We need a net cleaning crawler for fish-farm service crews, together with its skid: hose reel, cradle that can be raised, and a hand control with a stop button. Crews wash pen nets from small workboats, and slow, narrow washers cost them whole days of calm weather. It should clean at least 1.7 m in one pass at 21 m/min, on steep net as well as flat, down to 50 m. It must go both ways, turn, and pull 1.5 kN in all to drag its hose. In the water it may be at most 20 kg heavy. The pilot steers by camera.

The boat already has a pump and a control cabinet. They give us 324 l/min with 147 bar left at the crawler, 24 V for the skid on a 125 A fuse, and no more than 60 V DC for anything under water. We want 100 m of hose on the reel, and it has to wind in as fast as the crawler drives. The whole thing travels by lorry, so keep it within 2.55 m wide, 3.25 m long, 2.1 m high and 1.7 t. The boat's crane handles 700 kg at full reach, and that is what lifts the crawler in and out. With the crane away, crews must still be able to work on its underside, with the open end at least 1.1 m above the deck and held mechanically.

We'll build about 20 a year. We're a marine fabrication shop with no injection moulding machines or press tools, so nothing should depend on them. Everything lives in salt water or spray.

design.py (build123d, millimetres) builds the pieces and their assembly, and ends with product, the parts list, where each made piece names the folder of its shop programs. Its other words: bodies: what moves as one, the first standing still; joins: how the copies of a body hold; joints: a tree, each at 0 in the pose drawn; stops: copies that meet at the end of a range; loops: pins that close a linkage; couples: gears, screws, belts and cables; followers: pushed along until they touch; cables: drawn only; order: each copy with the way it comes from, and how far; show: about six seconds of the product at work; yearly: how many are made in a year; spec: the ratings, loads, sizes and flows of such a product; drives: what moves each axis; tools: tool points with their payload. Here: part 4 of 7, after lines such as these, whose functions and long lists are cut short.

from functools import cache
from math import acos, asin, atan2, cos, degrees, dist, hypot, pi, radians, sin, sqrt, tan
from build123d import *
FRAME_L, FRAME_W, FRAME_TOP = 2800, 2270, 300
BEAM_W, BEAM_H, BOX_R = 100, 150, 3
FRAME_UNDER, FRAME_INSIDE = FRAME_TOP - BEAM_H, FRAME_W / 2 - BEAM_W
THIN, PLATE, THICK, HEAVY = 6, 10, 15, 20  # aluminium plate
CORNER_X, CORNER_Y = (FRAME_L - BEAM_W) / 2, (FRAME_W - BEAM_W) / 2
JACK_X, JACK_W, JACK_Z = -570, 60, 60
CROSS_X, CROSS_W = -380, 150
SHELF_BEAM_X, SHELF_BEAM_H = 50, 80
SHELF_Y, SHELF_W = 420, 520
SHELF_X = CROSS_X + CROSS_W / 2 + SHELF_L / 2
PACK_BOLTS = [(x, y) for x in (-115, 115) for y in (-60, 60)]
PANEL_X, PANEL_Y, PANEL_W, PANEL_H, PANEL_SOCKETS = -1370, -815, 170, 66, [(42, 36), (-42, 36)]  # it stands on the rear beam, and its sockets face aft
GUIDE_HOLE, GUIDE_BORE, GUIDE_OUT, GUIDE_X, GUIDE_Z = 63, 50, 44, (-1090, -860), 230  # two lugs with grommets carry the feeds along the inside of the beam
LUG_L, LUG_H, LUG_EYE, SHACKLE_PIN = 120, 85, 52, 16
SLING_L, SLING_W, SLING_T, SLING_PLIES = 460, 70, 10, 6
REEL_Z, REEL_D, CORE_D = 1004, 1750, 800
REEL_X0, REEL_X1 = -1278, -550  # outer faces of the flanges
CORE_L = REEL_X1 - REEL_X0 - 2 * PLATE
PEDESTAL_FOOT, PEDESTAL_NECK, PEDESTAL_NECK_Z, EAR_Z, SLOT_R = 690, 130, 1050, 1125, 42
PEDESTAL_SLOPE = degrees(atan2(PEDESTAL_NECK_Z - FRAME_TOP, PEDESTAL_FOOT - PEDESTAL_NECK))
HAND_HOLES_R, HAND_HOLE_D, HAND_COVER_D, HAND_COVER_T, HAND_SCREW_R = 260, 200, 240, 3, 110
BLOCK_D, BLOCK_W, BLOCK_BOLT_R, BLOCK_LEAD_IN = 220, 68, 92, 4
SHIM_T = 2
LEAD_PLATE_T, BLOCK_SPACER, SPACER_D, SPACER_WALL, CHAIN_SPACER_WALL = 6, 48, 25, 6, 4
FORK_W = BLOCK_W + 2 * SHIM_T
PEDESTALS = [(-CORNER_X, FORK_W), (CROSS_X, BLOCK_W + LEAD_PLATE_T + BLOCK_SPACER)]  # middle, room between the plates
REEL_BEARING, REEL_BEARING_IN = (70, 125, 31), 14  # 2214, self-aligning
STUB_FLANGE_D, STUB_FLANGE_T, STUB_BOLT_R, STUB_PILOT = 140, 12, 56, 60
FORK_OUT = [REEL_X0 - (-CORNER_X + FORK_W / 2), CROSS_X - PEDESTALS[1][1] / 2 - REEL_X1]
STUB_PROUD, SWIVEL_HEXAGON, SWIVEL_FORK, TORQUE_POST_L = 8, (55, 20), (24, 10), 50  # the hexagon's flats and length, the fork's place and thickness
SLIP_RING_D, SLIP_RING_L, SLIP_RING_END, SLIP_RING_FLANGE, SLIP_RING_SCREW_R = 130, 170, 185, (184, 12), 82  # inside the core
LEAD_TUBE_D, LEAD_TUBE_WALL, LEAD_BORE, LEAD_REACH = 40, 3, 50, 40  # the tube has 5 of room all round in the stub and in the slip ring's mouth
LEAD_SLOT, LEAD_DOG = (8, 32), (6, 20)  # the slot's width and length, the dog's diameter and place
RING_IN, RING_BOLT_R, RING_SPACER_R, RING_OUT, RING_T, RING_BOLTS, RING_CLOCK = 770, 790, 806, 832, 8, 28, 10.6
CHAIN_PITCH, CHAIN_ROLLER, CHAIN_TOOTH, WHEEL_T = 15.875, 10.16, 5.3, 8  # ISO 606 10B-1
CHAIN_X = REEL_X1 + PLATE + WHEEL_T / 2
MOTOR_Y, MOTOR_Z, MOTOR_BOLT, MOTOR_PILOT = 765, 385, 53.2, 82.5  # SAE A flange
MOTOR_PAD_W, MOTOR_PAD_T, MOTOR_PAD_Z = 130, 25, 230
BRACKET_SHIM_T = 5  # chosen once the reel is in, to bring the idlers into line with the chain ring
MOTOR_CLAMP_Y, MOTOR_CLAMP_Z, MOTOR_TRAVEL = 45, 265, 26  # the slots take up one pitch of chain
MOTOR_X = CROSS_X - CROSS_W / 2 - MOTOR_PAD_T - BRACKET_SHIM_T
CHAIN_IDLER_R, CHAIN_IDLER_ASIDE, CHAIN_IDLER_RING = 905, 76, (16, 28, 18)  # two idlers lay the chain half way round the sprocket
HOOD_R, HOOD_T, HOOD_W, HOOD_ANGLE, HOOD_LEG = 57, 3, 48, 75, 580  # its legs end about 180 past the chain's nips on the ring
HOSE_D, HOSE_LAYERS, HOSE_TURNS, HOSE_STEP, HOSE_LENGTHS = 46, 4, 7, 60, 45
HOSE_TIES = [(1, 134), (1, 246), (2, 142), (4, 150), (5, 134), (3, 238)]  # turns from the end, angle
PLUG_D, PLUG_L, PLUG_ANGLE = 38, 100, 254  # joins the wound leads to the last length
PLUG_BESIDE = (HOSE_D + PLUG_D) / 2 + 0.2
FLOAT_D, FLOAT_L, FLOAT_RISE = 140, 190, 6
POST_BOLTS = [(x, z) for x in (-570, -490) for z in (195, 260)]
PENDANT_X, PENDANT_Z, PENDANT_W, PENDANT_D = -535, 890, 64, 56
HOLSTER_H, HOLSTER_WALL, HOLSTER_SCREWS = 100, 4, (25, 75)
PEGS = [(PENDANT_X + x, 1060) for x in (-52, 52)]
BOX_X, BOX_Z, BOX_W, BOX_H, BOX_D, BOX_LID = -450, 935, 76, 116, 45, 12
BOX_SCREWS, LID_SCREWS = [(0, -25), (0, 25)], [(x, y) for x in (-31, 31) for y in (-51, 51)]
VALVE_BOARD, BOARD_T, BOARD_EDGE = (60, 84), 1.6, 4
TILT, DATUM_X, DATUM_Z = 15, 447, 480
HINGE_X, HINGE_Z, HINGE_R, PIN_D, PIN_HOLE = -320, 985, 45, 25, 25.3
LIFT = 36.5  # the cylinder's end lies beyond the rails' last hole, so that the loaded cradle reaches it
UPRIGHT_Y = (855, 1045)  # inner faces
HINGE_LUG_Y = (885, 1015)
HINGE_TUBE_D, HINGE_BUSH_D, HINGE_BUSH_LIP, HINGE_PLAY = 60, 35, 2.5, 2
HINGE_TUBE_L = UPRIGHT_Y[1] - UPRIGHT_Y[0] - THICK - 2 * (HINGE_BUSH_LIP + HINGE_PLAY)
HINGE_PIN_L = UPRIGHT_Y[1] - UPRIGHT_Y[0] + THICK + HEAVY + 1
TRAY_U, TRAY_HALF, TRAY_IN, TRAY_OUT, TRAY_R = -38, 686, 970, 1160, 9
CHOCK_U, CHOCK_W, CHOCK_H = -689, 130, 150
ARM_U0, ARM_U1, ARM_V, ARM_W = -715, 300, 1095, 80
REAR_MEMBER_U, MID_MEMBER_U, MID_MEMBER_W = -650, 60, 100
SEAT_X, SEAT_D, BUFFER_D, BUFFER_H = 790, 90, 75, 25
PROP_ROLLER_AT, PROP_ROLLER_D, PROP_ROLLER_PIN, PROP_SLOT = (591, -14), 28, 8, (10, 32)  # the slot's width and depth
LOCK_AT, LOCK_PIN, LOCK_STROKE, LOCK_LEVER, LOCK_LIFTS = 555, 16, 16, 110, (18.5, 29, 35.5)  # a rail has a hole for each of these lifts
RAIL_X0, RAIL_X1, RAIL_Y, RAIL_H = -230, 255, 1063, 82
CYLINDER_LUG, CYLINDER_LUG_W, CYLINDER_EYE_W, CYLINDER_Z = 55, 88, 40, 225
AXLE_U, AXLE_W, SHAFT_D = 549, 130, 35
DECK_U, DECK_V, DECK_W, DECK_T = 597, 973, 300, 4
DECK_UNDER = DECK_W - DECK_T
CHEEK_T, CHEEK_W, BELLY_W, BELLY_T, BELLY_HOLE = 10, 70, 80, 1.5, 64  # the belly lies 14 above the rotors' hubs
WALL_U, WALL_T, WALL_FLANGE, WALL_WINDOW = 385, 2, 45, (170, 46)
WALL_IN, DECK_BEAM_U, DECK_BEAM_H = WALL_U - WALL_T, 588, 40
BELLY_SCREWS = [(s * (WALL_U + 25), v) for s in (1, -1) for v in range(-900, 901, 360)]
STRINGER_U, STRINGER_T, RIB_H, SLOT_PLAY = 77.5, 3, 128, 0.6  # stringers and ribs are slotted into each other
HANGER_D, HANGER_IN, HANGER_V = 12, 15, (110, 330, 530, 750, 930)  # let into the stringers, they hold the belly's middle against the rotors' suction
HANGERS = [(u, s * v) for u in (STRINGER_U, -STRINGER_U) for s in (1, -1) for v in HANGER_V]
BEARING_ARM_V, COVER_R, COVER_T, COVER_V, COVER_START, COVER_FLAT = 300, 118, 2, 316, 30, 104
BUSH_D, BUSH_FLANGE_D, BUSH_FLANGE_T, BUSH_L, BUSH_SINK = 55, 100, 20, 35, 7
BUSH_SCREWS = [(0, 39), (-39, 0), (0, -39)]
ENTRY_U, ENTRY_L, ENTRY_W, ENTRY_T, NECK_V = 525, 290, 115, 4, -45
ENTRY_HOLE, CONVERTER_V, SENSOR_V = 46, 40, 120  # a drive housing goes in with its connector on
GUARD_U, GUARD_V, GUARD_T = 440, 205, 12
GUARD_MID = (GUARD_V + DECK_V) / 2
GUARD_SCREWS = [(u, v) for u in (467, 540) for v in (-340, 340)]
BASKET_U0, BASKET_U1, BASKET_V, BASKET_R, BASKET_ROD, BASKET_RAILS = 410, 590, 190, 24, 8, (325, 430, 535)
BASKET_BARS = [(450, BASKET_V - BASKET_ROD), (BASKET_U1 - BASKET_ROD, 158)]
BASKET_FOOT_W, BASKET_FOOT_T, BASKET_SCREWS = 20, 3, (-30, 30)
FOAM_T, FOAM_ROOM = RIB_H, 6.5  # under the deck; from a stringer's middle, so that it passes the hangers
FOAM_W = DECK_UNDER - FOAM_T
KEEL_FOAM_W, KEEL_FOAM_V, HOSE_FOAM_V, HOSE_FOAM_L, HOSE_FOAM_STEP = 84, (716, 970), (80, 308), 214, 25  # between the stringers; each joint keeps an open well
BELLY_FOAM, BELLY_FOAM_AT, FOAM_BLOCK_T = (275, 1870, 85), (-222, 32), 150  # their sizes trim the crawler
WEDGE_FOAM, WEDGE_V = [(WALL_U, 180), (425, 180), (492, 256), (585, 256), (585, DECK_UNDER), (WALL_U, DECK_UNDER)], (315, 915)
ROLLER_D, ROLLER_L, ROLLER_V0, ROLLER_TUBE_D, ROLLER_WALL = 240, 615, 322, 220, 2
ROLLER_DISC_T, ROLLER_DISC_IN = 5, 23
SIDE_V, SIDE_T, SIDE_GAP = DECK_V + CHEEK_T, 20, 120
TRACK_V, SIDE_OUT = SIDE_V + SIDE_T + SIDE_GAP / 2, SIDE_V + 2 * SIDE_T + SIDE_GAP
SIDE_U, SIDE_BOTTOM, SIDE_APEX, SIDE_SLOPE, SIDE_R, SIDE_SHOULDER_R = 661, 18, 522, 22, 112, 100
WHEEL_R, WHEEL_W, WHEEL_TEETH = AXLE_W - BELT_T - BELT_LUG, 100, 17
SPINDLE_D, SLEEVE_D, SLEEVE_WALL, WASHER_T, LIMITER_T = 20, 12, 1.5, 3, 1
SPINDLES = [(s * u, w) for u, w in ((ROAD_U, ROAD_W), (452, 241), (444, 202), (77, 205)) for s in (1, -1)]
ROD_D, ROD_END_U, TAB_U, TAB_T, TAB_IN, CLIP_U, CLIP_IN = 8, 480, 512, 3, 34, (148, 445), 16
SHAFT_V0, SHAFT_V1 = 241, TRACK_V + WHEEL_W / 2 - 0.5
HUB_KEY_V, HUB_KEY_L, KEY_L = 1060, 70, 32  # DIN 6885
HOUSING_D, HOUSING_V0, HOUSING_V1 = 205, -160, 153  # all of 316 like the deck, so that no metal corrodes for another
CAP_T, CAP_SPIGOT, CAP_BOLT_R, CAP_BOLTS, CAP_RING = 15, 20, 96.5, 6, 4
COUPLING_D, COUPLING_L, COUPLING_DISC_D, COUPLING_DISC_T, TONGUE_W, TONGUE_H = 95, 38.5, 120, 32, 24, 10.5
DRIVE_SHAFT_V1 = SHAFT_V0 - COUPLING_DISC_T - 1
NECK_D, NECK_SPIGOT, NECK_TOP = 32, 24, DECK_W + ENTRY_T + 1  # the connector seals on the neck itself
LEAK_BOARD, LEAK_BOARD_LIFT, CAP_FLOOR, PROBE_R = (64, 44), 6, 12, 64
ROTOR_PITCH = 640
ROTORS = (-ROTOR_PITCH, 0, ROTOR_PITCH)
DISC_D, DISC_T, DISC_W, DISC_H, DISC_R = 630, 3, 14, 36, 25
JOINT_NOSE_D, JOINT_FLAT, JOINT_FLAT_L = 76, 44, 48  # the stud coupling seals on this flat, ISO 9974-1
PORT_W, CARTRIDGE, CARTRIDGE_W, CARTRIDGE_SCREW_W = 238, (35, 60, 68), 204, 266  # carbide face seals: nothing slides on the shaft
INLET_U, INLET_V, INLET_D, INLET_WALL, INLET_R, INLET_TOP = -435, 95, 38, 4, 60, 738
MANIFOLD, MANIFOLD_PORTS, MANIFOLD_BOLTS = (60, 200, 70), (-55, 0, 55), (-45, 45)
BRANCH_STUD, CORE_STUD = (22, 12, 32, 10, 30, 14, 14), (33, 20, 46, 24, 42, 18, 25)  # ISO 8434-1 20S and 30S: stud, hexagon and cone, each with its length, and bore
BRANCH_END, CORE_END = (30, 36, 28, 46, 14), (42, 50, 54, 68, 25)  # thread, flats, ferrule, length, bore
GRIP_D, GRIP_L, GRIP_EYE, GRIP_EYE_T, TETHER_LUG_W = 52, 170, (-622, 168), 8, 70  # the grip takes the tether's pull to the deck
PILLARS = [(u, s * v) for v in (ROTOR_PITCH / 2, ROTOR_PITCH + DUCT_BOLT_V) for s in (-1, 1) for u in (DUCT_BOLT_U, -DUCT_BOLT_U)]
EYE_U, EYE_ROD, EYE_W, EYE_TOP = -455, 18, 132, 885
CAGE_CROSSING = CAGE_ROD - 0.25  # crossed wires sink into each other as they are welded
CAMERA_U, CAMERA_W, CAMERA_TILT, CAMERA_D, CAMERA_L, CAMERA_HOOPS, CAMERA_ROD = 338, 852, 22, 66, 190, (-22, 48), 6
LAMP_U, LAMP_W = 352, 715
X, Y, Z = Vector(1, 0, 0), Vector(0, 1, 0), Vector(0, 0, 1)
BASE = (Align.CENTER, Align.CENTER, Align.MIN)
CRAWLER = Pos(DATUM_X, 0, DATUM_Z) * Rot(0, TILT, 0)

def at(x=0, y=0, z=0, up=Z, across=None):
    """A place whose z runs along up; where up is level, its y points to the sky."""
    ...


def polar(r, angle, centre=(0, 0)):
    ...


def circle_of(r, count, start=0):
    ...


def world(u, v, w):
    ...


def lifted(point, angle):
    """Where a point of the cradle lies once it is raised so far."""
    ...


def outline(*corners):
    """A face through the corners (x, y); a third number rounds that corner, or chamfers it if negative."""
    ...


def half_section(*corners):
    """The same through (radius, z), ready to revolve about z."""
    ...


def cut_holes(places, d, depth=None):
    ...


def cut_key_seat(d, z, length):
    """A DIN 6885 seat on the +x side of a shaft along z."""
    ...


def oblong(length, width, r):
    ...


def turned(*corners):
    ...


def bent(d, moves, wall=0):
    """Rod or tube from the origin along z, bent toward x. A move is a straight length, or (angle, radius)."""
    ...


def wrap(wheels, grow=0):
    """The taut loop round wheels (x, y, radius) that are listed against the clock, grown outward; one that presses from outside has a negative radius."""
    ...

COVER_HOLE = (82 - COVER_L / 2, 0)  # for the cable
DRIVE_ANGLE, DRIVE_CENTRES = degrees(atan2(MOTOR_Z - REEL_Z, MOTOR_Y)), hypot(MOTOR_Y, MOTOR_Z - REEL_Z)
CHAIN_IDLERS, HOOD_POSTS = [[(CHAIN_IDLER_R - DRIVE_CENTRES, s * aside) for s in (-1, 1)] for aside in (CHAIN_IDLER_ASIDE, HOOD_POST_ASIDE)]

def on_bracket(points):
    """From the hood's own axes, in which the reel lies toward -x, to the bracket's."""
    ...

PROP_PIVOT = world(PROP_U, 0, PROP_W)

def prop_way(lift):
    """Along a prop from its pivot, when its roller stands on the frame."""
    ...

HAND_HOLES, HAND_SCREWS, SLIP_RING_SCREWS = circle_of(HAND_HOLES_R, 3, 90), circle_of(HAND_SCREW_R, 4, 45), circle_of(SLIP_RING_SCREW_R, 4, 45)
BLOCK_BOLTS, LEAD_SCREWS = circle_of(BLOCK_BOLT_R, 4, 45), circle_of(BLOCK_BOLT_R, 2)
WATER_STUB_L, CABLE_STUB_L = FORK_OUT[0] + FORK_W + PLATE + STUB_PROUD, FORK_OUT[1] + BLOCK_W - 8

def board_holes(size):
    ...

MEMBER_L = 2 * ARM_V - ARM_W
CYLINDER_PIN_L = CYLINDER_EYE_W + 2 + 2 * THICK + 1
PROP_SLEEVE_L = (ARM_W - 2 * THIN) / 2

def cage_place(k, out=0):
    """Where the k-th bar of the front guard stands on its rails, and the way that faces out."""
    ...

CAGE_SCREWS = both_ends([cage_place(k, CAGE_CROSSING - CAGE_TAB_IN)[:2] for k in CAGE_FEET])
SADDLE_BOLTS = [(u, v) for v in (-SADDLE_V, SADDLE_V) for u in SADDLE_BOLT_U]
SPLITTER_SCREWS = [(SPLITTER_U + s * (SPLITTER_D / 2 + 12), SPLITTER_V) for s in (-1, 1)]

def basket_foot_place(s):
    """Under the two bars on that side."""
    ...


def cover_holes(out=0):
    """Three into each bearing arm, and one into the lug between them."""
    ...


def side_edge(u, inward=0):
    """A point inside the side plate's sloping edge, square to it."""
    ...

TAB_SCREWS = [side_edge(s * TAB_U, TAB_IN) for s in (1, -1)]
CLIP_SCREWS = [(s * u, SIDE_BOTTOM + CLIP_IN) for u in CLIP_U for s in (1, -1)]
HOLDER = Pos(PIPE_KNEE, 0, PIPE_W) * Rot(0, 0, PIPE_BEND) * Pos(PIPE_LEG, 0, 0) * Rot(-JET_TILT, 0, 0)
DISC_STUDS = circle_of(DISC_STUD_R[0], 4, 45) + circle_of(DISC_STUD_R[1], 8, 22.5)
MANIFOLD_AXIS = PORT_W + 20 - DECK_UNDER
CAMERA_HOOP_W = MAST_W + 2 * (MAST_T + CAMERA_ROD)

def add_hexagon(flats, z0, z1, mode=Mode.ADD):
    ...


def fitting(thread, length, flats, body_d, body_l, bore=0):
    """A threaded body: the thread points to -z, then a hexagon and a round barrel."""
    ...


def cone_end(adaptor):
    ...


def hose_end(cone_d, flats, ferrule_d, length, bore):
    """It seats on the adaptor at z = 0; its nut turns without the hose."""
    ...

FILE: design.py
def make_orbital_shaft():
    with BuildPart() as part:
        revolve(half_section((0, 59.5), (12.5, 59.5), (12.5, CHAIN_X - MOTOR_X - 6, -1), (0, CHAIN_X - MOTOR_X - 6)), Axis.Z)
        cut_key_seat(25, CHAIN_X - MOTOR_X + 14, KEY_L)
    return part.part


def make_power_pack():
    """Motor, valve block and tank in a row along y, on its foot."""
    with BuildPart() as part:
        extrude(oblong(260, 150, 8), amount=6)
        with Locations((0, 0, 6)):
            Box(150, 70, 165, align=BASE)
        with Locations(at(0, -35, 92, -Y)):
            add(turned((0, 0), (58, 0), (58, 190, 12), (0, 190)))
        with Locations(at(0, 35, 92, Y)):
            add(turned((0, 0), (82, 0), (82, 220, 18), (0, 220)))
        with Locations((0, -130, 145)):
            Cylinder(26, 45, align=BASE)  # contactor
        with Locations(*[at(75, 0, z, X) for z in (60, 120)]):
            Cylinder(19, 60, align=BASE)  # valve coils
        cut_holes([(x, y, 6) for x, y in PACK_BOLTS], 11, 7)
    return part.part


CYLINDER_FOOT = Vector(CROSS_X + CROSS_W / 2 + CYLINDER_LUG, 0, CYLINDER_Z)
ROD_LUG = (MID_MEMBER_U - MID_MEMBER_W / 2 - CYLINDER_LUG, 0, -THIN - MID_MEMBER_W / 2)
CYLINDER_HEAD = world(*ROD_LUG)
CYLINDER_L = (CYLINDER_HEAD - CYLINDER_FOOT).length
STROKE = (lifted(CYLINDER_HEAD, LIFT) - CYLINDER_FOOT).length - CYLINDER_L


def add_eye(z):
    with Locations(at(0, 0, z, Y)):
        Cylinder(26, CYLINDER_EYE_W)
        Hole(PIN_D / 2 + 0.1)


def make_cylinder_barrel():
    piston = 56 + 44 + STROKE
    with BuildPart() as part:
        revolve(half_section((0, 16), (18, 16), (18, 42), (30, 42, -2), (30, piston + 45, -2), (15.05, piston + 45), (15.05, piston), (25, piston), (25, 56), (0, 56)), Axis.Z)
        add_eye(0)
        with Locations((0, 45, 150)):
            Box(40, 36, 90)  # holding valve
    return part.part


def make_cylinder_rod():
    with BuildPart() as part:
        revolve(half_section((0, 56), (24.95, 56), (24.95, 100), (15, 100), (15, CYLINDER_L - 16), (0, CYLINDER_L - 16)), Axis.Z)
        add_eye(CYLINDER_L)
    return part.part


SWIVEL_FRONT = SWIVEL_HEXAGON[1] + 2
SWIVEL_RACE = [(22, SWIVEL_FRONT + 10), (30, SWIVEL_FRONT + 10), (30, SWIVEL_FRONT + 40), (22, SWIVEL_FRONT + 40), (22, SWIVEL_FRONT + 60)]  # its own bearings


def make_swivel_body():
    """The stub ends at z = 0; the pump's hose goes on the port below, and the fork lies on the torque post."""
    front, (fork, fork_t), port = SWIVEL_FRONT, SWIVEL_FORK, SWIVEL_FRONT + 76
    race = [(r + 0.1, z + play) for (r, z), play in zip(SWIVEL_RACE, (-0.1, -0.1, 0.1, 0.1, 0.5))]
    with BuildPart() as part:
        revolve(half_section((22.1, front), (42, front, -1), (42, front + 105, -4), (0, front + 105), (0, front + 90), (12.5, front + 90), (12.5, front + 60.5), *race[::-1]), Axis.Z)
        with BuildSketch(Plane.XY.offset(fork).rotated((0, 0, -45))):
            add(outline((32, -24), (BLOCK_BOLT_R + 16, -24, 6), (BLOCK_BOLT_R + 16, 24, 6), (32, 24)))
            with Locations((BLOCK_BOLT_R + 20, 0.5)):
                SlotCenterToCenter(56, SPACER_D + 1, mode=Mode.SUBTRACT)
        extrude(amount=fork_t)
        with Locations(at(0, -38, port, -Y)):
            Cylinder(20, 40, align=BASE)
        with Locations(at(0, 0, port, -Y)):
            Cylinder(12.5, 80, align=BASE, mode=Mode.SUBTRACT)
    return part.part


def make_swivel_spindle():
    """Its hexagon stands clear of the pedestal, and seals on the stub's end at z = 0."""
    flats, length = SWIVEL_HEXAGON
    with BuildPart() as part:
        revolve(half_section((0, -20), (16.5, -20, -1), (16.5, 0), (22, 0), *SWIVEL_RACE, (0, SWIVEL_RACE[-1][1])), Axis.Z)
        add_hexagon(flats, 0, length)
        Hole(12.5)
    return part.part

def make_slip_ring_stator():
    """The rings on their sleeve, which runs in the housing's bearings. Only its dog touches the lead tube, on one flank of the slot; the feed is potted into its closed end."""
    bore, end, (dog, place) = LEAD_BORE / 2, SLIP_RING_END + 1, LEAD_DOG
    with BuildPart() as part:
        revolve(half_section((bore, 1, -2), (30, 1), (30, 20), (48, 20), (48, SLIP_RING_L - 20), (30, SLIP_RING_L - 20), (30, end + 15, -2), (0, end + 15), (0, end), (bore, end)), Axis.Z)
        with Locations(at((LEAD_SLOT[0] - dog) / 2, bore + 1, place, -Y)):
            Cylinder(dog / 2, 13, align=BASE)
    return part.part


def make_slip_ring_rotor():
    """The housing with its brushes, seals and bearings; its flange lies on the hub plate at z = 0."""
    (flange, t), r = SLIP_RING_FLANGE, SLIP_RING_D / 2
    with BuildPart() as part:
        revolve(half_section((30.1, 0), (flange / 2, 0, -1), (flange / 2, t, -1), (r, t), (r, SLIP_RING_L, -3), (30.1, SLIP_RING_L), (30.1, SLIP_RING_L - 19.9), (48.1, SLIP_RING_L - 19.9), (48.1, 19.9), (30.1, 19.9)), Axis.Z)
        cut_holes([(x, y, t) for x, y in SLIP_RING_SCREWS], 6)
    return part.part


def wound(turn, beside=0):
    """The tether's middle line after so many turns, about the reel's axis; it starts at the notch, on top."""
    ease = lambda f: 0 if f < 0 else 1 if f > 1 else f * f * (3 - 2 * f)
    layer, across = divmod(turn / HOSE_TURNS, 1)
    across = 1 - across if layer % 2 else across
    r = CORE_D / 2 + HOSE_D / 2 + HOSE_STEP * sum(ease((turn - k * HOSE_TURNS + 0.3) / 0.6) for k in range(1, HOSE_LAYERS))
    x = REEL_X0 + PLATE + HOSE_D / 2 + 3 + across * (CORE_L - HOSE_D - 44)
    return Vector(x + beside, *polar(r, 110 + 360 * turn))


HOSE_START, HOSE_END = REEL_X0 + 68, HOSE_LAYERS * HOSE_TURNS - 0.55
HOSE_LEAD = [(-1150, 0, 0), (-1063, 33, 220), (-990, 87, 209), (-922, 145, 196), (-847, 185, 183), (-772, 209, 169), (-704, 220, 153), (-651, 228, 133), (-616, 240, 112), (-600, 257, 92), (-601, 279, 72),
             (-628, 307, 56), (-683, 333, 43), (-763, 353, 34), (-858, 365, 30), (-959, 366, 30), (-1055, 366, 35), (-1140, 363, 42), (-1202, 360, 53), (-1237, 371, 67), (-1241, 404, 79),
             (-1242, 425, 95)]  # x, radius, angle: a loop in the core that keeps the hose's least bend radius of 225


def make_wound_hose():
    """From the reel's axis out through the notch and round the core, in short straight lengths"""
    lead, spread = [(x, *polar(r, angle)) for x, r, angle in HOSE_LEAD], 1 / cos(pi / HOSE_LENGTHS)
    corners = [(p.X, p.Y * spread, p.Z * spread) for p in (wound((k + 0.5) / HOSE_LENGTHS) for k in range(round(HOSE_LENGTHS * HOSE_END)))]
    with BuildPart() as part:
        with BuildSketch(Plane.YZ.offset(HOSE_START)):
            Circle(HOSE_D / 2)
        sweep(path=Wire.make_polygon([(HOSE_START, 0, 0), *lead, *corners, wound(HOSE_END)], close=False), transition=Transition.RIGHT)
    return part.part


def make_core_hose_end():
    """Its ferrule is swaged on the hose."""
    with BuildPart() as part:
        add(hose_end(*CORE_END))
        cut_holes([(0, 0, CORE_END[3])], HOSE_D, 50)
    return part.part


def make_float():
    """Moulded in two halves, whose seam runs from end to end."""
    with BuildPart() as part:
        with BuildSketch(Plane.XZ):
            Ellipse(FLOAT_D / 2, FLOAT_L / 2)
            with Locations((9, 0)):
                Rectangle(FLOAT_D, 2 * FLOAT_L, align=(Align.MIN, Align.CENTER), mode=Mode.INTERSECT)
        revolve(axis=Axis.Z)
        with BuildSketch(Plane.XZ.rotated((0, 0, 60))):
            Rectangle(2 * FLOAT_D, 2 * FLOAT_L)
            Ellipse(FLOAT_D / 2 - 2, FLOAT_L / 2 - 2, mode=Mode.SUBTRACT)
        extrude(amount=1, both=True, mode=Mode.SUBTRACT)
    return part.part


def band(wheels, width):
    """A tie drawn tight round circles (x, y, radius)."""
    with BuildPart() as part:
        extrude(Face(wrap(wheels, 1.4)), amount=width / 2, both=True)
        extrude(Face(wrap(wheels, 0.2)), amount=width / 2, both=True, mode=Mode.SUBTRACT)
    return part.part


def make_hose_tie():
    return band([(0, 0, HOSE_D / 2), (42, 0, 11)], 13)


def make_tether_plug():
    r, half = PLUG_D / 2, PLUG_L / 2
    return turned((0, -half), (r, -half, -2), (r, half, -2), (0, half))


def make_plug_tie():
    return band([(0, 0, HOSE_D / 2), (PLUG_BESIDE, 0, PLUG_D / 2)], 8)


def make_eye_tie():
    return band([(0, 0, EYE_ROD / 2), (22, -9, 7), (38, -9, 5)], 8)


def make_float_tie():
    return band([(0, 0, HOSE_D / 2), (42, 0, 11), (0, (HOSE_D + FLOAT_D) / 2, FLOAT_D / 2)], 8)


def make_pendant():
    """Its back is y = 0, and its shoulders rest on the holster at z = 100."""
    half = PENDANT_W / 2
    with BuildPart() as part:
        front = outline((-half, 0, 8), (half, 0, 8), (half, HOLSTER_H), (half + 7, HOLSTER_H), (half + 7, 150, 28), (-half - 7, 150, 28), (-half - 7, HOLSTER_H), (-half, HOLSTER_H))
        extrude(Plane.XZ * front, amount=PENDANT_D, dir=-Y)
        with Locations((0, 6 - PENDANT_D, 140)):
            Box(40, 8, 105, align=BASE)  # hanger
        with Locations((0, -PENDANT_D / 2, -24)):
            Cone(9, 15, 24, align=BASE)
    return part.part


def make_button():
    return turned((0, 0), (14, 0), (14, 9, 3), (0, 9))


def make_stop_button():
    return turned((0, 0), (11, 0), (11, 14), (20, 14), (20, 28, 8), (0, 28))


BOX_POSTS = 12


def make_valve_box():
    with BuildPart() as part:
        extrude(oblong(BOX_W, BOX_H, 6), amount=BOX_D)
        extrude(Pos(0, 0, 3) * oblong(BOX_W - 6, BOX_H - 6, 3), amount=BOX_D, mode=Mode.SUBTRACT)
        with Locations(*LID_SCREWS):
            Cylinder(6, BOX_D, align=BASE)
        with Locations(*board_holes(VALVE_BOARD)):
            Cylinder(3.5, BOX_POSTS, align=BASE)
        cut_holes([(x, y, BOX_D) for x, y in LID_SCREWS], 4, 14)
        cut_holes([(x, y, BOX_POSTS) for x, y in board_holes(VALVE_BOARD)], 3, 8)
        cut_holes([(x, y, 3) for x, y in BOX_SCREWS], 4.5, 4)
        cut_holes([at(x, -BOX_H / 2, 30, -Y) for x in (-12, 12)], 16, 4)
    return part.part


def make_box_lid():
    with BuildPart() as part:
        extrude(oblong(BOX_W, BOX_H, 6), amount=BOX_LID)
        fillet(part.edges().group_by(Axis.Z)[-1], 2)
        extrude(oblong(BOX_W - 6, BOX_H - 28, 3), amount=BOX_LID - 3, mode=Mode.SUBTRACT)
        cut_holes([(x, y, BOX_LID) for x, y in LID_SCREWS], 4.5)
        cut_holes([(0, 28, BOX_LID)], 16)
    return part.part


def make_shackle():
    """A D shackle of 2 t with its pin on z; the bow lies toward +x."""
    with BuildPart() as part:
        with Locations(at(0, 0, 18, X, -Z)):
            add(bent(13, [62, (180, 18), 62]))
        with Locations((0, 0, -18), (0, 0, 18)):
            Cylinder(16, 14)
        Hole(SHACKLE_PIN / 2)
    return part.part


def make_shackle_pin():
    return turned((0, -27), (SHACKLE_PIN / 2, -27, -1), (SHACKLE_PIN / 2, 25), (13, 25), (13, 38, 5), (0, 38))


def make_sling():
    """A 4 m round sling, folded to and fro along x, and drawn in at its tie."""
    waist, plump = SLING_T * SLING_PLIES / 2 - 8, SLING_T * SLING_PLIES / 2 + 4
    with BuildPart() as part:
        with BuildSketch(Plane.XZ):
            for inset, mode in ((0, Mode.ADD), (SLING_T, Mode.SUBTRACT), (SLING_T + 2, Mode.ADD), (2 * SLING_T + 1, Mode.SUBTRACT)):
                end, low, high = SLING_L / 2 - inset, inset, 2 * plump - inset
                add(outline((-end, low, plump - 6 - inset), (end, low, plump - 6 - inset), (end, high, plump - 6 - inset), (end / 2, high, 150), (0, 2 * waist - inset, 60), (-end / 2, high, 150), (-end, high, plump - 6 - inset)), mode=mode)
            with Locations((0, waist)):
                Rectangle(40, 2 * waist - 8)
        extrude(amount=SLING_W / 2, both=True)
    return part.part


def make_sling_tie():
    """Round the beam and the sling; y is up from the frame's top."""
    side, top = BEAM_W / 2, SLING_T * SLING_PLIES - 16 + 1.5
    loop = lambda out: outline((-side - out, -BEAM_H - out, 1 + out), (side + out, -BEAM_H - out, 1 + out), (side + out, 0), (SLING_W / 2 + out, top + out), (-SLING_W / 2 - out, top + out), (-side - out, 0))
    with BuildPart() as part:
        extrude(loop(1.6), amount=4, both=True)
        extrude(loop(0), amount=4, both=True, mode=Mode.SUBTRACT)
    return part.part


def make_lock_body():
    """Screwed into the prop, whose outer face is z = 0."""
    with BuildPart() as part:
        add(fitting(24, HEAVY, 30, 24, LOCK_STROKE + 6, 10.2))
        cut_holes([at(z=-HEAVY, up=-Z)], LOCK_PIN + 0.2, HEAVY + LOCK_STROKE)
    return part.part


def make_lock_pin():
    """Drawn back, in its rest position; the lever lies along -x."""
    collar = 2 * LOCK_STROKE + 6
    with BuildPart() as part:
        revolve(half_section((0, -HEAVY), (LOCK_PIN / 2, -HEAVY, -1.5), (LOCK_PIN / 2, LOCK_STROKE), (5, LOCK_STROKE), (5, collar), (8, collar), (8, collar + 15, -1), (0, collar + 15)), Axis.Z)
        with Locations(at(0, 0, collar + 7.5, -X)):
            add(turned((0, 0), (5.5, 0), (5.5, LOCK_LEVER, 4), (0, LOCK_LEVER)))
    return part.part


def make_buffer():
    return turned((0, 0), (BUFFER_D / 2, 0, 5), (BUFFER_D / 2, BUFFER_H), (6, BUFFER_H), (6, BUFFER_H + 22, -1), (0, BUFFER_H + 22))


# ================================================================ where each copy stands
SIDES = (-1, 1)
ENDS = [CRAWLER, CRAWLER * Rot(0, 0, 180)]  # the crawler is the same when turned end for end
U, W = Plane(CRAWLER).x_dir, Plane(CRAWLER).z_dir


def sideways(x, z, s, inner, t):
    """A plate of thickness t in x and z, on side s, with its inner face that far from the middle."""
    return at(x, inner + t if s > 0 else -inner, z, -Y)


def on_reel(x, y=0, z=0, up=X):
    return at(x, y, REEL_Z + z, up)


def cover_place(middle, s):
    out, along = Vector(0, s * sin(radians(PEDESTAL_SLOPE)), cos(radians(PEDESTAL_SLOPE))), Vector(0, -s * cos(radians(PEDESTAL_SLOPE)), sin(radians(PEDESTAL_SLOPE)))
    return at(*(Vector(middle, s * (PEDESTAL_FOOT + PEDESTAL_NECK) / 2, (FRAME_TOP + PEDESTAL_NECK_Z) / 2) - out * (THIN + 2)), out, along)


def tray_end_place(end, s):
    out = Vector(end * cos(radians(TILT)), 0, -sin(radians(TILT)))
    origin = Vector(TRAY_U + end * TRAY_HALF, 0, -THIN) + out * (0 if s == end else THIN)
    return CRAWLER * at(*origin, out * (s * end), Y * s)


def holder_place(end, u, w, angle):
    """On the outer side plate, with +y toward the rim, which faces that angle."""
    return end * at(u, SIDE_OUT, w, Y, Vector(-sin(radians(angle)), 0, cos(radians(angle))))


def rim_rod_place(end):
    u, w = side_edge(ROD_END_U, -ROD_D / 2)
    return end * Pos(u, SIDE_OUT - ROD_D / 2, w) * Rot(0, 90 + SIDE_SLOPE, 0)


def looking(u, w):
    return Pos(u, 0, w) * Rot(0, 90 + CAMERA_TILT, 0)


def on_hose(turns_back, angle):
    """On the outer layer at that angle about the reel: z along the hose, y away from the core."""
    turn = HOSE_LAYERS * HOSE_TURNS - 1 - turns_back + (angle - 110) / 360
    way = (wound(turn + 0.001) - wound(turn - 0.001)).normalized()
    return at(*(wound(turn) + Z * REEL_Z), way, Vector(0, *polar(1, angle)).cross(way))


CORNERS = [Pos(x * CORNER_X, y * CORNER_Y) * Rot(0, 0, 90 * k) for k, (x, y) in enumerate(((1, -1), (1, 1), (-1, 1), (-1, -1)))]
LUGS = [corner * Pos(0, 0, FRAME_TOP + THIN) * Rot(0, 0, 135) for corner in CORNERS]
SHACKLES = [lug * at(0, 0, LUG_EYE, -Y) * Rot(0, 0, -12) for lug in LUGS]
SLINGS = [Pos(CORNER_X, s * 740, FRAME_TOP) * Rot(0, 0, 90) for s in SIDES] + [Pos(-985, -s * CORNER_Y, FRAME_TOP) for s in SIDES]
BEAM_Z = FRAME_TOP - BEAM_H / 2
STUBS = [on_reel(REEL_X0, up=-X), on_reel(REEL_X1)]
FORKS = [place * Pos(0, 0, out) for place, out in zip(STUBS, FORK_OUT)]
BLOCKS = [FORKS[0] * Pos(0, 0, SHIM_T), FORKS[1]]
LEAD_PLATE = BLOCKS[1] * Pos(0, 0, BLOCK_W)
SLIP_RING_PLACE = on_reel(REEL_X1 - PLATE - HEAVY, up=-X)
CORE_PORT = STUBS[0] * at(z=-8, up=-Z)
HAND_COVERS = [on_reel(REEL_X0, y, z, -X) for y, z in HAND_HOLES]
SWIVEL = STUBS[0] * Pos(0, 0, WATER_STUB_L)
*SWIVEL_BOLTS, TORQUE_POST = [FORKS[0] * Pos(x, y, FORK_W + PLATE) for x, y in BLOCK_BOLTS]
PLUG = on_hose(0, PLUG_ANGLE) * Pos(PLUG_BESIDE, 0, 0)
ORBITAL = at(MOTOR_X, MOTOR_Y, MOTOR_Z, X)
MOTOR_EARS = [ORBITAL * Pos(0, s * MOTOR_BOLT, 14) for s in SIDES]
HOOD = ORBITAL * Pos(0, 0, -THICK - HOOD_W) * Rot(0, 0, DRIVE_ANGLE)
CHAIN_WHEELS = [at(CHAIN_X, MOTOR_Y + y, MOTOR_Z + z, X) for y, z in on_bracket(CHAIN_IDLERS)]
SPROCKET = at(CHAIN_X, MOTOR_Y, MOTOR_Z, X)
PANEL = at(PANEL_X + PLATE, PANEL_Y, FRAME_TOP, -X)
SOCKETS = [PANEL * Pos(x, y, PLATE) for x, y in PANEL_SOCKETS]
GUIDE_Y = GUIDE_OUT - FRAME_INSIDE
GUIDES = [at(x - THIN / 2, GUIDE_Y, GUIDE_Z, X) for x in GUIDE_X]
PACK = Pos(SHELF_X, SHELF_Y, FRAME_UNDER + THICK)
VALVE_BOX = at(BOX_X, -FRAME_INSIDE, BOX_Z, -Y)
PENDANT = Pos(PENDANT_X, -FRAME_INSIDE - HOLSTER_WALL - 4.5, PENDANT_Z)
CYLINDER_WAY = (CYLINDER_HEAD - CYLINDER_FOOT).normalized()
CYLINDER = at(*CYLINDER_FOOT, CYLINDER_WAY, Y.cross(CYLINDER_WAY))
PINS = [at(HINGE_X, s * (UPRIGHT_Y[0] - 0.5), HINGE_Z, Y * s) for s in SIDES] + [at(p.X, -CYLINDER_PIN_L / 2, p.Z, Y) for p in (CYLINDER_FOOT, CYLINDER_HEAD)]
PIN_ENDS = [place * end for place, length in zip(PINS, (HINGE_PIN_L, HINGE_PIN_L, CYLINDER_PIN_L, CYLINDER_PIN_L)) for end in (at(up=-Z), at(z=length))]
HINGE_TUBES = [at(HINGE_X, s * (UPRIGHT_Y[0] + THICK + HINGE_BUSH_LIP + HINGE_PLAY), HINGE_Z, Y * s) for s in SIDES]
PROPS = [at(PROP_PIVOT.X, s * ARM_V - HEAVY / 2, PROP_PIVOT.Z, Y, prop_way(0)) for s in SIDES]
LOCKS = [PROPS[0] * at(LOCK_AT, up=-Z), PROPS[1] * at(LOCK_AT, z=HEAVY)]
PROP_ROLLERS = [prop * Pos(*PROP_ROLLER_AT, HEAVY / 2) for prop in PROPS]
MOTOR_CLAMPS = [at(MOTOR_X - THICK, MOTOR_Y + s * MOTOR_CLAMP_Y, MOTOR_CLAMP_Z, -X) for s in SIDES]
AXLES = [end * at(e * AXLE_U, 0, AXLE_W, Y, Z) for end in ENDS for e in (1, -1)]  # left driven, left idle, right driven, right idle
WHEELS = [axle * Pos(0, 0, TRACK_V + WHEEL_W / 2) for axle in AXLES]
BUSHES = [end * at(e * AXLE_U, v, AXLE_W, up, X * e) for end in ENDS for e in (1, -1) for v, up in ((BEARING_ARM_V, -Y), (SIDE_V, Y))]
DRIVES = [end * at(AXLE_U, 0, AXLE_W, Y) for end in ENDS]
BEARING_CAPS = [drive * Pos(0, 0, HOUSING_V1) for drive in DRIVES]
END_CAPS = [drive * Pos(0, 0, HOUSING_V0) * Rot(0, 180, 0) for drive in DRIVES]
CAPS = [cap for pair in zip(BEARING_CAPS, END_CAPS) for cap in pair]
CAP_FLOORS = [cap * at(z=CAP_T - CAP_FLOOR, up=-Z) for cap in END_CAPS]
COUPLINGS = [hub for end, drive in zip(ENDS, DRIVES) for hub in (drive * Pos(0, 0, DRIVE_SHAFT_V1), end * at(AXLE_U, SHAFT_V0, AXLE_W, -Y, Z))]
SPINS = [CRAWLER * Pos(0, v, 0) for v in ROTORS]
JOINTS = [spin * Rot(0, 0, turn) for spin, turn in zip(SPINS, (-90, 0, 90))]
SHAFTS = [spin * Rot(0, 0, 180) for spin in SPINS]
JETS = [spin * Rot(0, 0, turn) for spin in SPINS for turn in (0, 180)]
HOLDERS = [jet * HOLDER for jet in JETS]
INLET = CRAWLER * Pos(INLET_U, INLET_V, DECK_UNDER)
BRANCH_PORTS = [joint * at(-JOINT_FLAT, 0, PORT_W, -X) for joint in JOINTS] + [INLET * at(MANIFOLD[0] / 2, v, MANIFOLD_AXIS, X) for v in MANIFOLD_PORTS]
DISC_SPOTS = [spin * Pos(x, y, DISC_W + DISC_T) for spin in SPINS for x, y in DISC_STUDS]
REAR_ENTRY = ENDS[1] * Pos(ENTRY_U, 0, DECK_W)
TABS = [holder_place(end, u, w, 90 - SIDE_SLOPE * u / abs(u)) for end in ENDS for u, w in TAB_SCREWS]
CLIPS = [holder_place(end, u, w, -90) for end in ENDS for u, w in CLIP_SCREWS]
CAMERAS = [end * looking(CAMERA_U, CAMERA_W) for end in ENDS]
LAMPS = [end * looking(LAMP_U, LAMP_W) for end in ENDS]
LAMP_D, LAMP_L = 50, 80
GUARD_SPOTS = [end * Pos(u, s * GUARD_MID + v, DECK_W) for end in ENDS for s in SIDES for u, v in GUARD_SCREWS]
BASKET_SPOTS = [end * basket_foot_place(s) * Pos(x, 0) for end in ENDS for s in SIDES for x in BASKET_SCREWS]
BUSH_SPOTS = [bush * Pos(x, y, BUSH_FLANGE_T - BUSH_SINK) for bush in BUSHES for x, y in BUSH_SCREWS]
SPINDLE_SPOTS = [end * at(u, SIDE_OUT, w, Y) for end in ENDS for u, w in SPINDLES]
OUTER_PILLARS = [(u, v) for u, v in PILLARS if abs(v) > ROTOR_PITCH]
HOOP_ARCH = 82 - 14 - CAMERA_HOOP_W / 2


def cage_tab_places(end, bars, w):
    return [end * Pos(u, v, w) * Rot(0, 0, angle) for u, v, angle in [cage_place(k, CAGE_CROSSING) for k in bars]]


PLACES = {
    # skid frame
    "Side beam": [at(0, s * CORNER_Y, BEAM_Z, X * s) for s in SIDES],
    "End beam": [at(s * CORNER_X, 0, BEAM_Z, -Y * s) for s in SIDES],
    "Cross beam": [at(CROSS_X, FRAME_INSIDE, BEAM_Z, -Y)],
    "Shelf beam": [at(SHELF_BEAM_X, FRAME_INSIDE, FRAME_UNDER + SHELF_BEAM_H / 2, -Y)],
    "Shelf": [Pos(SHELF_X, SHELF_Y, FRAME_UNDER)],
    "Leg": [corner * Pos(0, 0, THIN) for corner in CORNERS],
    "Foot": CORNERS,
    "Jack stub": [Pos(JACK_X, s * (FRAME_W / 2 - JACK_W / 2 - 4), JACK_Z + THIN) for s in SIDES],
    "Jack pad": [Pos(JACK_X + 4, s * (FRAME_W / 2 - JACK_W / 2 - 4), JACK_Z) for s in SIDES],
    "Corner pad": [corner * Pos(0, 0, FRAME_TOP) for corner in CORNERS],
    "Lifting lug": [lug * at(0, THICK / 2, 0, -Y) for lug in LUGS],
    "Pedestal plate": [on_reel(middle + x) for middle, room in PEDESTALS for x in (-room / 2 - PLATE, room / 2)],
    "Narrow cover": [cover_place(PEDESTALS[0][0], s) for s in SIDES],
    "Wide cover": [cover_place(PEDESTALS[1][0], s) for s in SIDES],
    "Cover grommet": [cover_place(PEDESTALS[1][0], s) * Pos(*COVER_HOLE) for s in SIDES],
    "Motor pad": [Pos(MOTOR_X + BRACKET_SHIM_T + MOTOR_PAD_T / 2, MOTOR_Y, MOTOR_PAD_Z) * Rot(0, 0, 90)],
    "Bracket shim": [at(MOTOR_X, MOTOR_Y, MOTOR_PAD_Z, X)],
    "Motor bracket": [ORBITAL * Pos(0, 0, -THICK)],
    "Chain hood": [HOOD],
    "Hood post": [HOOD * at(x, y, HOOD_W, -Z) for x, y in HOOD_POSTS],
    "Chain cover": [HOOD * Pos(0, 0, -HOOD_T)],
    "Chain cover screw": [HOOD * at(x, y, -HOOD_T, -Z) for x, y in HOOD_POSTS],
    "Chain idler": CHAIN_WHEELS,
    "Chain idler ring": CHAIN_WHEELS,
    "Chain spacer": [wheel * Pos(0, 0, CHAIN_IDLER_RING[2] / 2) for wheel in CHAIN_WHEELS],
    "Chain idler bolt": [wheel * at(z=-CHAIN_IDLER_RING[2] / 2, up=-Z) for wheel in CHAIN_WHEELS],
    "Chain idler nut": [wheel * Pos(0, 0, MOTOR_X - CHAIN_X) for wheel in CHAIN_WHEELS],
    "Bracket washer": MOTOR_CLAMPS,
    "Bracket bolt": [clamp * Pos(0, 0, 2.5) for clamp in MOTOR_CLAMPS],
    "Upright": [sideways(HINGE_X, HINGE_Z, s, y, THICK) for s in SIDES for y in UPRIGHT_Y],
    "Hinge boss": [sideways(HINGE_X, HINGE_Z, s, UPRIGHT_Y[1] + THICK, HEAVY) for s in SIDES],
    "Prop rail": [sideways(0, FRAME_TOP, s, RAIL_Y, HEAVY) for s in SIDES],
    "Cylinder lug": [sideways(CYLINDER_FOOT.X, CYLINDER_Z, s, CYLINDER_EYE_W / 2 + 1, THICK) for s in SIDES]
    + [CRAWLER * sideways(ROD_LUG[0], ROD_LUG[2], s, CYLINDER_EYE_W / 2 + 1, THICK) * Rot(0, 0, 180) for s in SIDES],
    "Socket panel": [PANEL],
    "Cable guide": GUIDES,
    "Guide grommet": GUIDES,
    "Supply socket": SOCKETS[:1],
    "Tether socket": SOCKETS[1:],
    "Shackle": SHACKLES,
    "Shackle pin": SHACKLES,
    "Sling": SLINGS,
    "Sling tie": [sling * at(up=X) for sling in SLINGS],
    # reel
    "Plain flange": [on_reel(REEL_X0)],
    "Hand cover": HAND_COVERS,
    "Hand cover screw": [cover * Pos(x, y, HAND_COVER_T) for cover in HAND_COVERS for x, y in HAND_SCREWS],
    "Drive flange": [on_reel(REEL_X1 - PLATE)],
    "Hub plate": [on_reel(REEL_X0 + PLATE), on_reel(REEL_X1 - PLATE - HEAVY)],
    "Reel core": [on_reel(REEL_X0 + PLATE)],
    "Spacer ring": [on_reel(REEL_X1), on_reel(REEL_X1 + PLATE + WHEEL_T)],
    "Chain ring": [on_reel(REEL_X1 + PLATE)],
    "Guard ring": [on_reel(REEL_X1 + 2 * PLATE + WHEEL_T)],
    "Ring bolt": [on_reel(REEL_X1 + 2 * PLATE + WHEEL_T + RING_T, y, z) for y, z in circle_of(RING_BOLT_R, RING_BOLTS, RING_CLOCK)],
    "Water stub": STUBS[:1],
    "Cable stub": STUBS[1:],
    "Stub bolt": [place * Pos(x, y, STUB_FLANGE_T) for place in STUBS for x, y in circle_of(STUB_BOLT_R, 6)],
    "Core adaptor": [CORE_PORT],
    "Core hose end": [CORE_PORT * Pos(0, 0, cone_end(CORE_STUD))],
    "Fork shim": [FORKS[0] * Pos(0, 0, z) for z in (0, FORK_W - SHIM_T)],
    "Reel bearing inner": [block * Pos(0, 0, REEL_BEARING_IN) for block in BLOCKS],
    "Reel bearing outer": [block * Pos(0, 0, REEL_BEARING_IN) for block in BLOCKS],
    "Bearing block": BLOCKS,
    "Lead plate": [LEAD_PLATE],
    "Lead tube": [LEAD_PLATE * at(z=LEAD_PLATE_T, up=-Z, across=-X)],
    "Lead boss": [LEAD_PLATE * Pos(0, 0, LEAD_PLATE_T)],
    "Lead plate screw": [LEAD_PLATE * Pos(x, y, LEAD_PLATE_T) for x, y in LEAD_SCREWS],
    "Block spacer": [LEAD_PLATE * Pos(x, y, LEAD_PLATE_T) for x, y in BLOCK_BOLTS],
    "Swivel bolt": SWIVEL_BOLTS,
    "Torque post": [TORQUE_POST],
    "Torque bolt": [TORQUE_POST * Pos(0, 0, TORQUE_POST_L)],
    "Block bolt": [FORKS[1] * Pos(x, y, PEDESTALS[1][1] + PLATE) for x, y in BLOCK_BOLTS],
    "Block nut": [fork * at(x, y, -PLATE, -Z) for fork in FORKS for x, y in BLOCK_BOLTS],
    "Swivel body": [SWIVEL],
    "Swivel spindle": [SWIVEL],
    "Slip ring stator": [SLIP_RING_PLACE],
    "Slip ring rotor": [SLIP_RING_PLACE],
    "Slip ring screw": [on_reel(REEL_X1, y, z) for y, z in SLIP_RING_SCREWS],
    "Wound hose": [Pos(0, 0, REEL_Z)],
    "Hose tie": [on_hose(*tie) for tie in HOSE_TIES],
    "Float": [on_hose(0, 180 - FLOAT_RISE) * Pos(0, (HOSE_D + FLOAT_D) / 2, 0)],
    "Float tie": [on_hose(0, 180 - FLOAT_RISE)],
    "Tether plug": [PLUG],
    "Plug tie": [on_hose(0, PLUG_ANGLE)],
    "Orbital motor": [ORBITAL],
    "Orbital shaft": [ORBITAL],
    "Motor washer": MOTOR_EARS,
    "Motor bolt": [ear * Pos(0, 0, 2.5) for ear in MOTOR_EARS],
    "Sprocket": [SPROCKET],
    "Sprocket screw": [SPROCKET * at(-24.5, 0, 20, -X)],
    "Chain": [on_reel(CHAIN_X)],
    "Power pack": [PACK],
    "Pack bolt": [PACK * Pos(x, y, 6) for x, y in PACK_BOLTS],
    # pendant post
    "Pendant post": [sideways(0, 0, -1, FRAME_INSIDE - THICK, THICK)],
    "Post bolt": [at(x, THICK - FRAME_INSIDE, z, Y) for x, z in POST_BOLTS],
    "Holster": [Pos(PENDANT_X, -FRAME_INSIDE, PENDANT_Z)],
    "Holster screw": [at(PENDANT_X, -FRAME_INSIDE - HOLSTER_WALL, PENDANT_Z + z, -Y) for z in HOLSTER_SCREWS],
    "Coil peg": [at(x, -FRAME_INSIDE, z, -Y) for x, z in PEGS],
    "Pendant": [PENDANT],
    "Black button": [PENDANT * at(-17, -PENDANT_D, 122, -Y)],
    "White button": [PENDANT * at(17, -PENDANT_D, 122, -Y)],
    "Stop button": [PENDANT * at(0, -PENDANT_D, 80, -Y)],
    "Valve box": [VALVE_BOX],
    "Box seal": [VALVE_BOX * Pos(x, y, 3) for x, y in BOX_SCREWS],
    "Box screw": [VALVE_BOX * Pos(x, y, 4) for x, y in BOX_SCREWS],
    "Box gland": [VALVE_BOX * at(x, -BOX_H / 2, 30, -Y) for x in (-12, 12)],
    "Valve board": [VALVE_BOX * Pos(0, 0, BOX_POSTS)],
    "Valve board screw": [VALVE_BOX * Pos(x, y, BOX_POSTS + BOARD_T) for x, y in board_holes(VALVE_BOARD)],
    "Box lid": [VALVE_BOX * Pos(0, 0, BOX_D)],
    "Selector": [VALVE_BOX * Pos(0, 28, BOX_D + BOX_LID)],
    "Lid screw": [VALVE_BOX * Pos(x, y, BOX_D + BOX_LID) for x, y in LID_SCREWS],
    # cradle
    "Tray": [CRAWLER * Pos(TRAY_U, s * (TRAY_IN + TRAY_OUT) / 2, -THIN) * Rot(0, 0, 90 - 90 * s) for s in SIDES],
    "Tray stop": [tray_end_place(1, s) for s in SIDES],
    "Tray head": [tray_end_place(-1, s) for s in SIDES],
    "Tray chock": [CRAWLER * at(CHOCK_U, s * TRACK_V, 0, -X) for s in SIDES],
    "Chock rib": [CRAWLER * sideways(0, 0, s, TRACK_V - THIN / 2, THIN) for s in SIDES],
    "Cradle arm": [CRAWLER * at(ARM_U0, s * ARM_V, -THIN, X) for s in SIDES],
    "Rear member": [CRAWLER * at(REAR_MEMBER_U, MEMBER_L / 2, -THIN - ARM_W / 2, -Y)],
    "Mid member": [CRAWLER * at(MID_MEMBER_U, MEMBER_L / 2, -THIN - MID_MEMBER_W / 2, -Y)],
    "Hinge lug": [CRAWLER * sideways(0, 0, s, v, THICK) for s in SIDES for v in HINGE_LUG_Y],
    "Hinge tube": HINGE_TUBES,
    "Hinge bush": [tube * end for tube in HINGE_TUBES for end in (at(), at(z=HINGE_TUBE_L, up=-Z))],
    "Buffer seat": [Pos(SEAT_X, s * ARM_V, FRAME_TOP + BUFFER_H) for s in SIDES],
    "Buffer": [Pos(SEAT_X, s * ARM_V, FRAME_TOP) for s in SIDES],
    "Hinge pin": PINS[:2],
    "Cylinder pin": PINS[2:],
    "Pin washer": PIN_ENDS,
    "Pin bolt": [end * Pos(0, 0, WASHER_T) for end in PIN_ENDS],
    "Cylinder barrel": [CYLINDER],

    "Cylinder rod": [CYLINDER],
    "Prop": PROPS,
    "Prop roller": PROP_ROLLERS,
    "Roller pin": [roller * Pos(0, 0, -HEAVY / 2) for roller in PROP_ROLLERS],
    "Prop sleeve": [at(PROP_PIVOT.X, s * ARM_V + e * PROP_SLEEVE_L, PROP_PIVOT.Z, -Y * e) for s in SIDES for e in SIDES],
    "Prop bolt": [at(PROP_PIVOT.X, s * (ARM_V + ARM_W / 2), PROP_PIVOT.Z, Y * s) for s in SIDES],
    "Prop nut": [at(PROP_PIVOT.X, s * (ARM_V - ARM_W / 2), PROP_PIVOT.Z, -Y * s) for s in SIDES],
    "Lock body": LOCKS,
    "Lock pin": LOCKS,
}
CRAWLER_PLACES = {
    # chassis
    "Deck": [CRAWLER * Pos(0, 0, DECK_UNDER)],
    "Cheek": [end * at(0, SIDE_V, 0, -Y) for end in ENDS],
    "Cross wall": [end * Pos(WALL_IN, 0, BELLY_W + BELLY_T) * Rot(0, 0, 180) for end in ENDS],
    "Belly nut": [CRAWLER * Pos(u, v, BELLY_W + BELLY_T + WALL_T) for u, v in BELLY_SCREWS],
    "Rib": [CRAWLER * sideways(0, 0, s, BEARING_ARM_V, DECK_T) for s in SIDES],
    "Stringer": [CRAWLER * at(s * STRINGER_U - STRINGER_T / 2, 0, 0, X) for s in (1, -1)],
    "Belly hanger": [CRAWLER * at(u, v, FOAM_W + HANGER_IN, -Z) for u, v in HANGERS],
    "Bearing arm": [end * sideways(0, 0, s, BEARING_ARM_V, CHEEK_T) for end in ENDS for s in SIDES],
    "Deck beam": [end * at(DECK_BEAM_U, 0, DECK_UNDER - DECK_BEAM_H / 2, X) for end in ENDS],
    "Cover lug": [end * at(0, CHEEK_T / 2, 0, -Y) for end in ENDS],
    "Tether lug": [CRAWLER * Pos(*GRIP_EYE, DECK_UNDER - PLATE)],
    "Hose grip": [CRAWLER],
    "Grip bolt": [CRAWLER * Pos(*GRIP_EYE, DECK_UNDER + GRIP_EYE_T)],
    "Standoff": [CRAWLER * Pos(u, v, DECK_W) for u, v in CAGE_SCREWS + SPLITTER_SCREWS],
    "Basket foot": [end * basket_foot_place(s) for end in ENDS for s in SIDES],
    "Basket bar": [end * Pos(u, s * v, DECK_W + BASKET_FOOT_T) for end in ENDS for s in SIDES for u, v in BASKET_BARS],
    "Basket screw": [spot * Pos(0, 0, BASKET_FOOT_T) for spot in BASKET_SPOTS],
    "Basket nut": [spot * at(z=-DECK_T, up=-Z) for spot in BASKET_SPOTS],
    "Basket rail": [CRAWLER * at(BASKET_U0, -BASKET_V, w, X, Y) for w in BASKET_RAILS],
    "Side rail": [ENDS[1] * at(BASKET_U0, s * BASKET_V, w, X, -Y * s) for s in SIDES for w in BASKET_RAILS],
    "Foam block": [CRAWLER * Pos(0, 0, DECK_UNDER - FOAM_BLOCK_T)],
    "Corner foam": [CRAWLER * Pos(0, 0, FOAM_W)],
    "Bay foam": [end * at(0, s * ROTOR_PITCH, FOAM_W + (s < 0) * FOAM_T, Z * s) for end in ENDS for s in SIDES],
    "Keel foam": [end * at(0, KEEL_FOAM_V[1], 0, -Y) for end in ENDS],
    "Hose foam": [CRAWLER * sideways(0, 0, s, v, HOSE_FOAM_L) for s in SIDES for v in HOSE_FOAM_V],
    "Wedge foam": [end * at(0, v, 0, -Y) for end in ENDS for v in (WEDGE_V[1], -WEDGE_V[0])],
    "Belly foam": [CRAWLER * Pos(*BELLY_FOAM_AT, BELLY_W + BELLY_T)],
    "Belly": [CRAWLER * Pos(0, 0, BELLY_W)],
    "Belly screw": [CRAWLER * at(u, v, BELLY_W, -Z) for u, v in BELLY_SCREWS + HANGERS],
    "Drive cover": [end * at(up=-Y) for end in ENDS],
    "Cover screw": [end * at(up=-Y) * hole for end in ENDS for hole in cover_holes(COVER_T)],
    "Roller guard": [end * at(0, s * GUARD_MID, DECK_W, -Y) for end in ENDS for s in SIDES],
    "Guard limiter": [spot * Pos(0, 0, GUARD_T) for spot in GUARD_SPOTS],
    "Guard screw": [spot * Pos(0, 0, GUARD_T + LIMITER_T) for spot in GUARD_SPOTS],
    "Guard nut": [spot * at(z=-DECK_T, up=-Z) for spot in GUARD_SPOTS],
    "Entry plate": [CRAWLER * Pos(ENTRY_U, 0, DECK_W)],
    "Rear entry plate": [REAR_ENTRY],
    "Saddle bolt": [end * Pos(u, v, DECK_W + ENTRY_T) for end in ENDS for u, v in SADDLE_BOLTS],
    "Motor connector": [end * Pos(AXLE_U, NECK_V, NECK_TOP) for end in ENDS],
    "Converter": [REAR_ENTRY * Pos(0, CONVERTER_V, ENTRY_T)],
    "Converter nut": [REAR_ENTRY * at(0, CONVERTER_V, 0, -Z)],
    "Depth sensor": [REAR_ENTRY * Pos(0, SENSOR_V, ENTRY_T)],
    "Sensor nut": [REAR_ENTRY * at(0, SENSOR_V, 0, -Z)],
    # rollers and tracks
    "Roller shaft": AXLES,
    "Roller tube": [axle * Pos(0, 0, ROLLER_V0) for axle in AXLES],
    "Roller facing": [axle * Pos(0, 0, ROLLER_V0) for axle in AXLES],
    "Roller disc": [axle * Pos(0, 0, ROLLER_V0 + z) for axle in AXLES for z in (ROLLER_DISC_IN, ROLLER_L - ROLLER_DISC_IN - ROLLER_DISC_T)],
    "Axle bush": BUSHES,
    "Bush limiter": BUSH_SPOTS,
    "Bush screw": [spot * Pos(0, 0, LIMITER_T) for spot in BUSH_SPOTS],
    "Shaft collar": [axle * Pos(0, 0, SHAFT_V0 + COUPLING_L - 16) for axle in AXLES[1::2]],
    "Collar screw": [axle * at(-SHAFT_D / 2 - 12, 0, SHAFT_V0 + COUPLING_L - 8, -X) for axle in AXLES[1::2]],
    "Hub key": [axle * Pos(0, 0, HUB_KEY_V) for axle in AXLES],
    "Wheel hub": WHEELS,
    "Belt wheel": [wheel * Rot(0, 0, 180 * (k % 2)) for k, wheel in enumerate(WHEELS)],
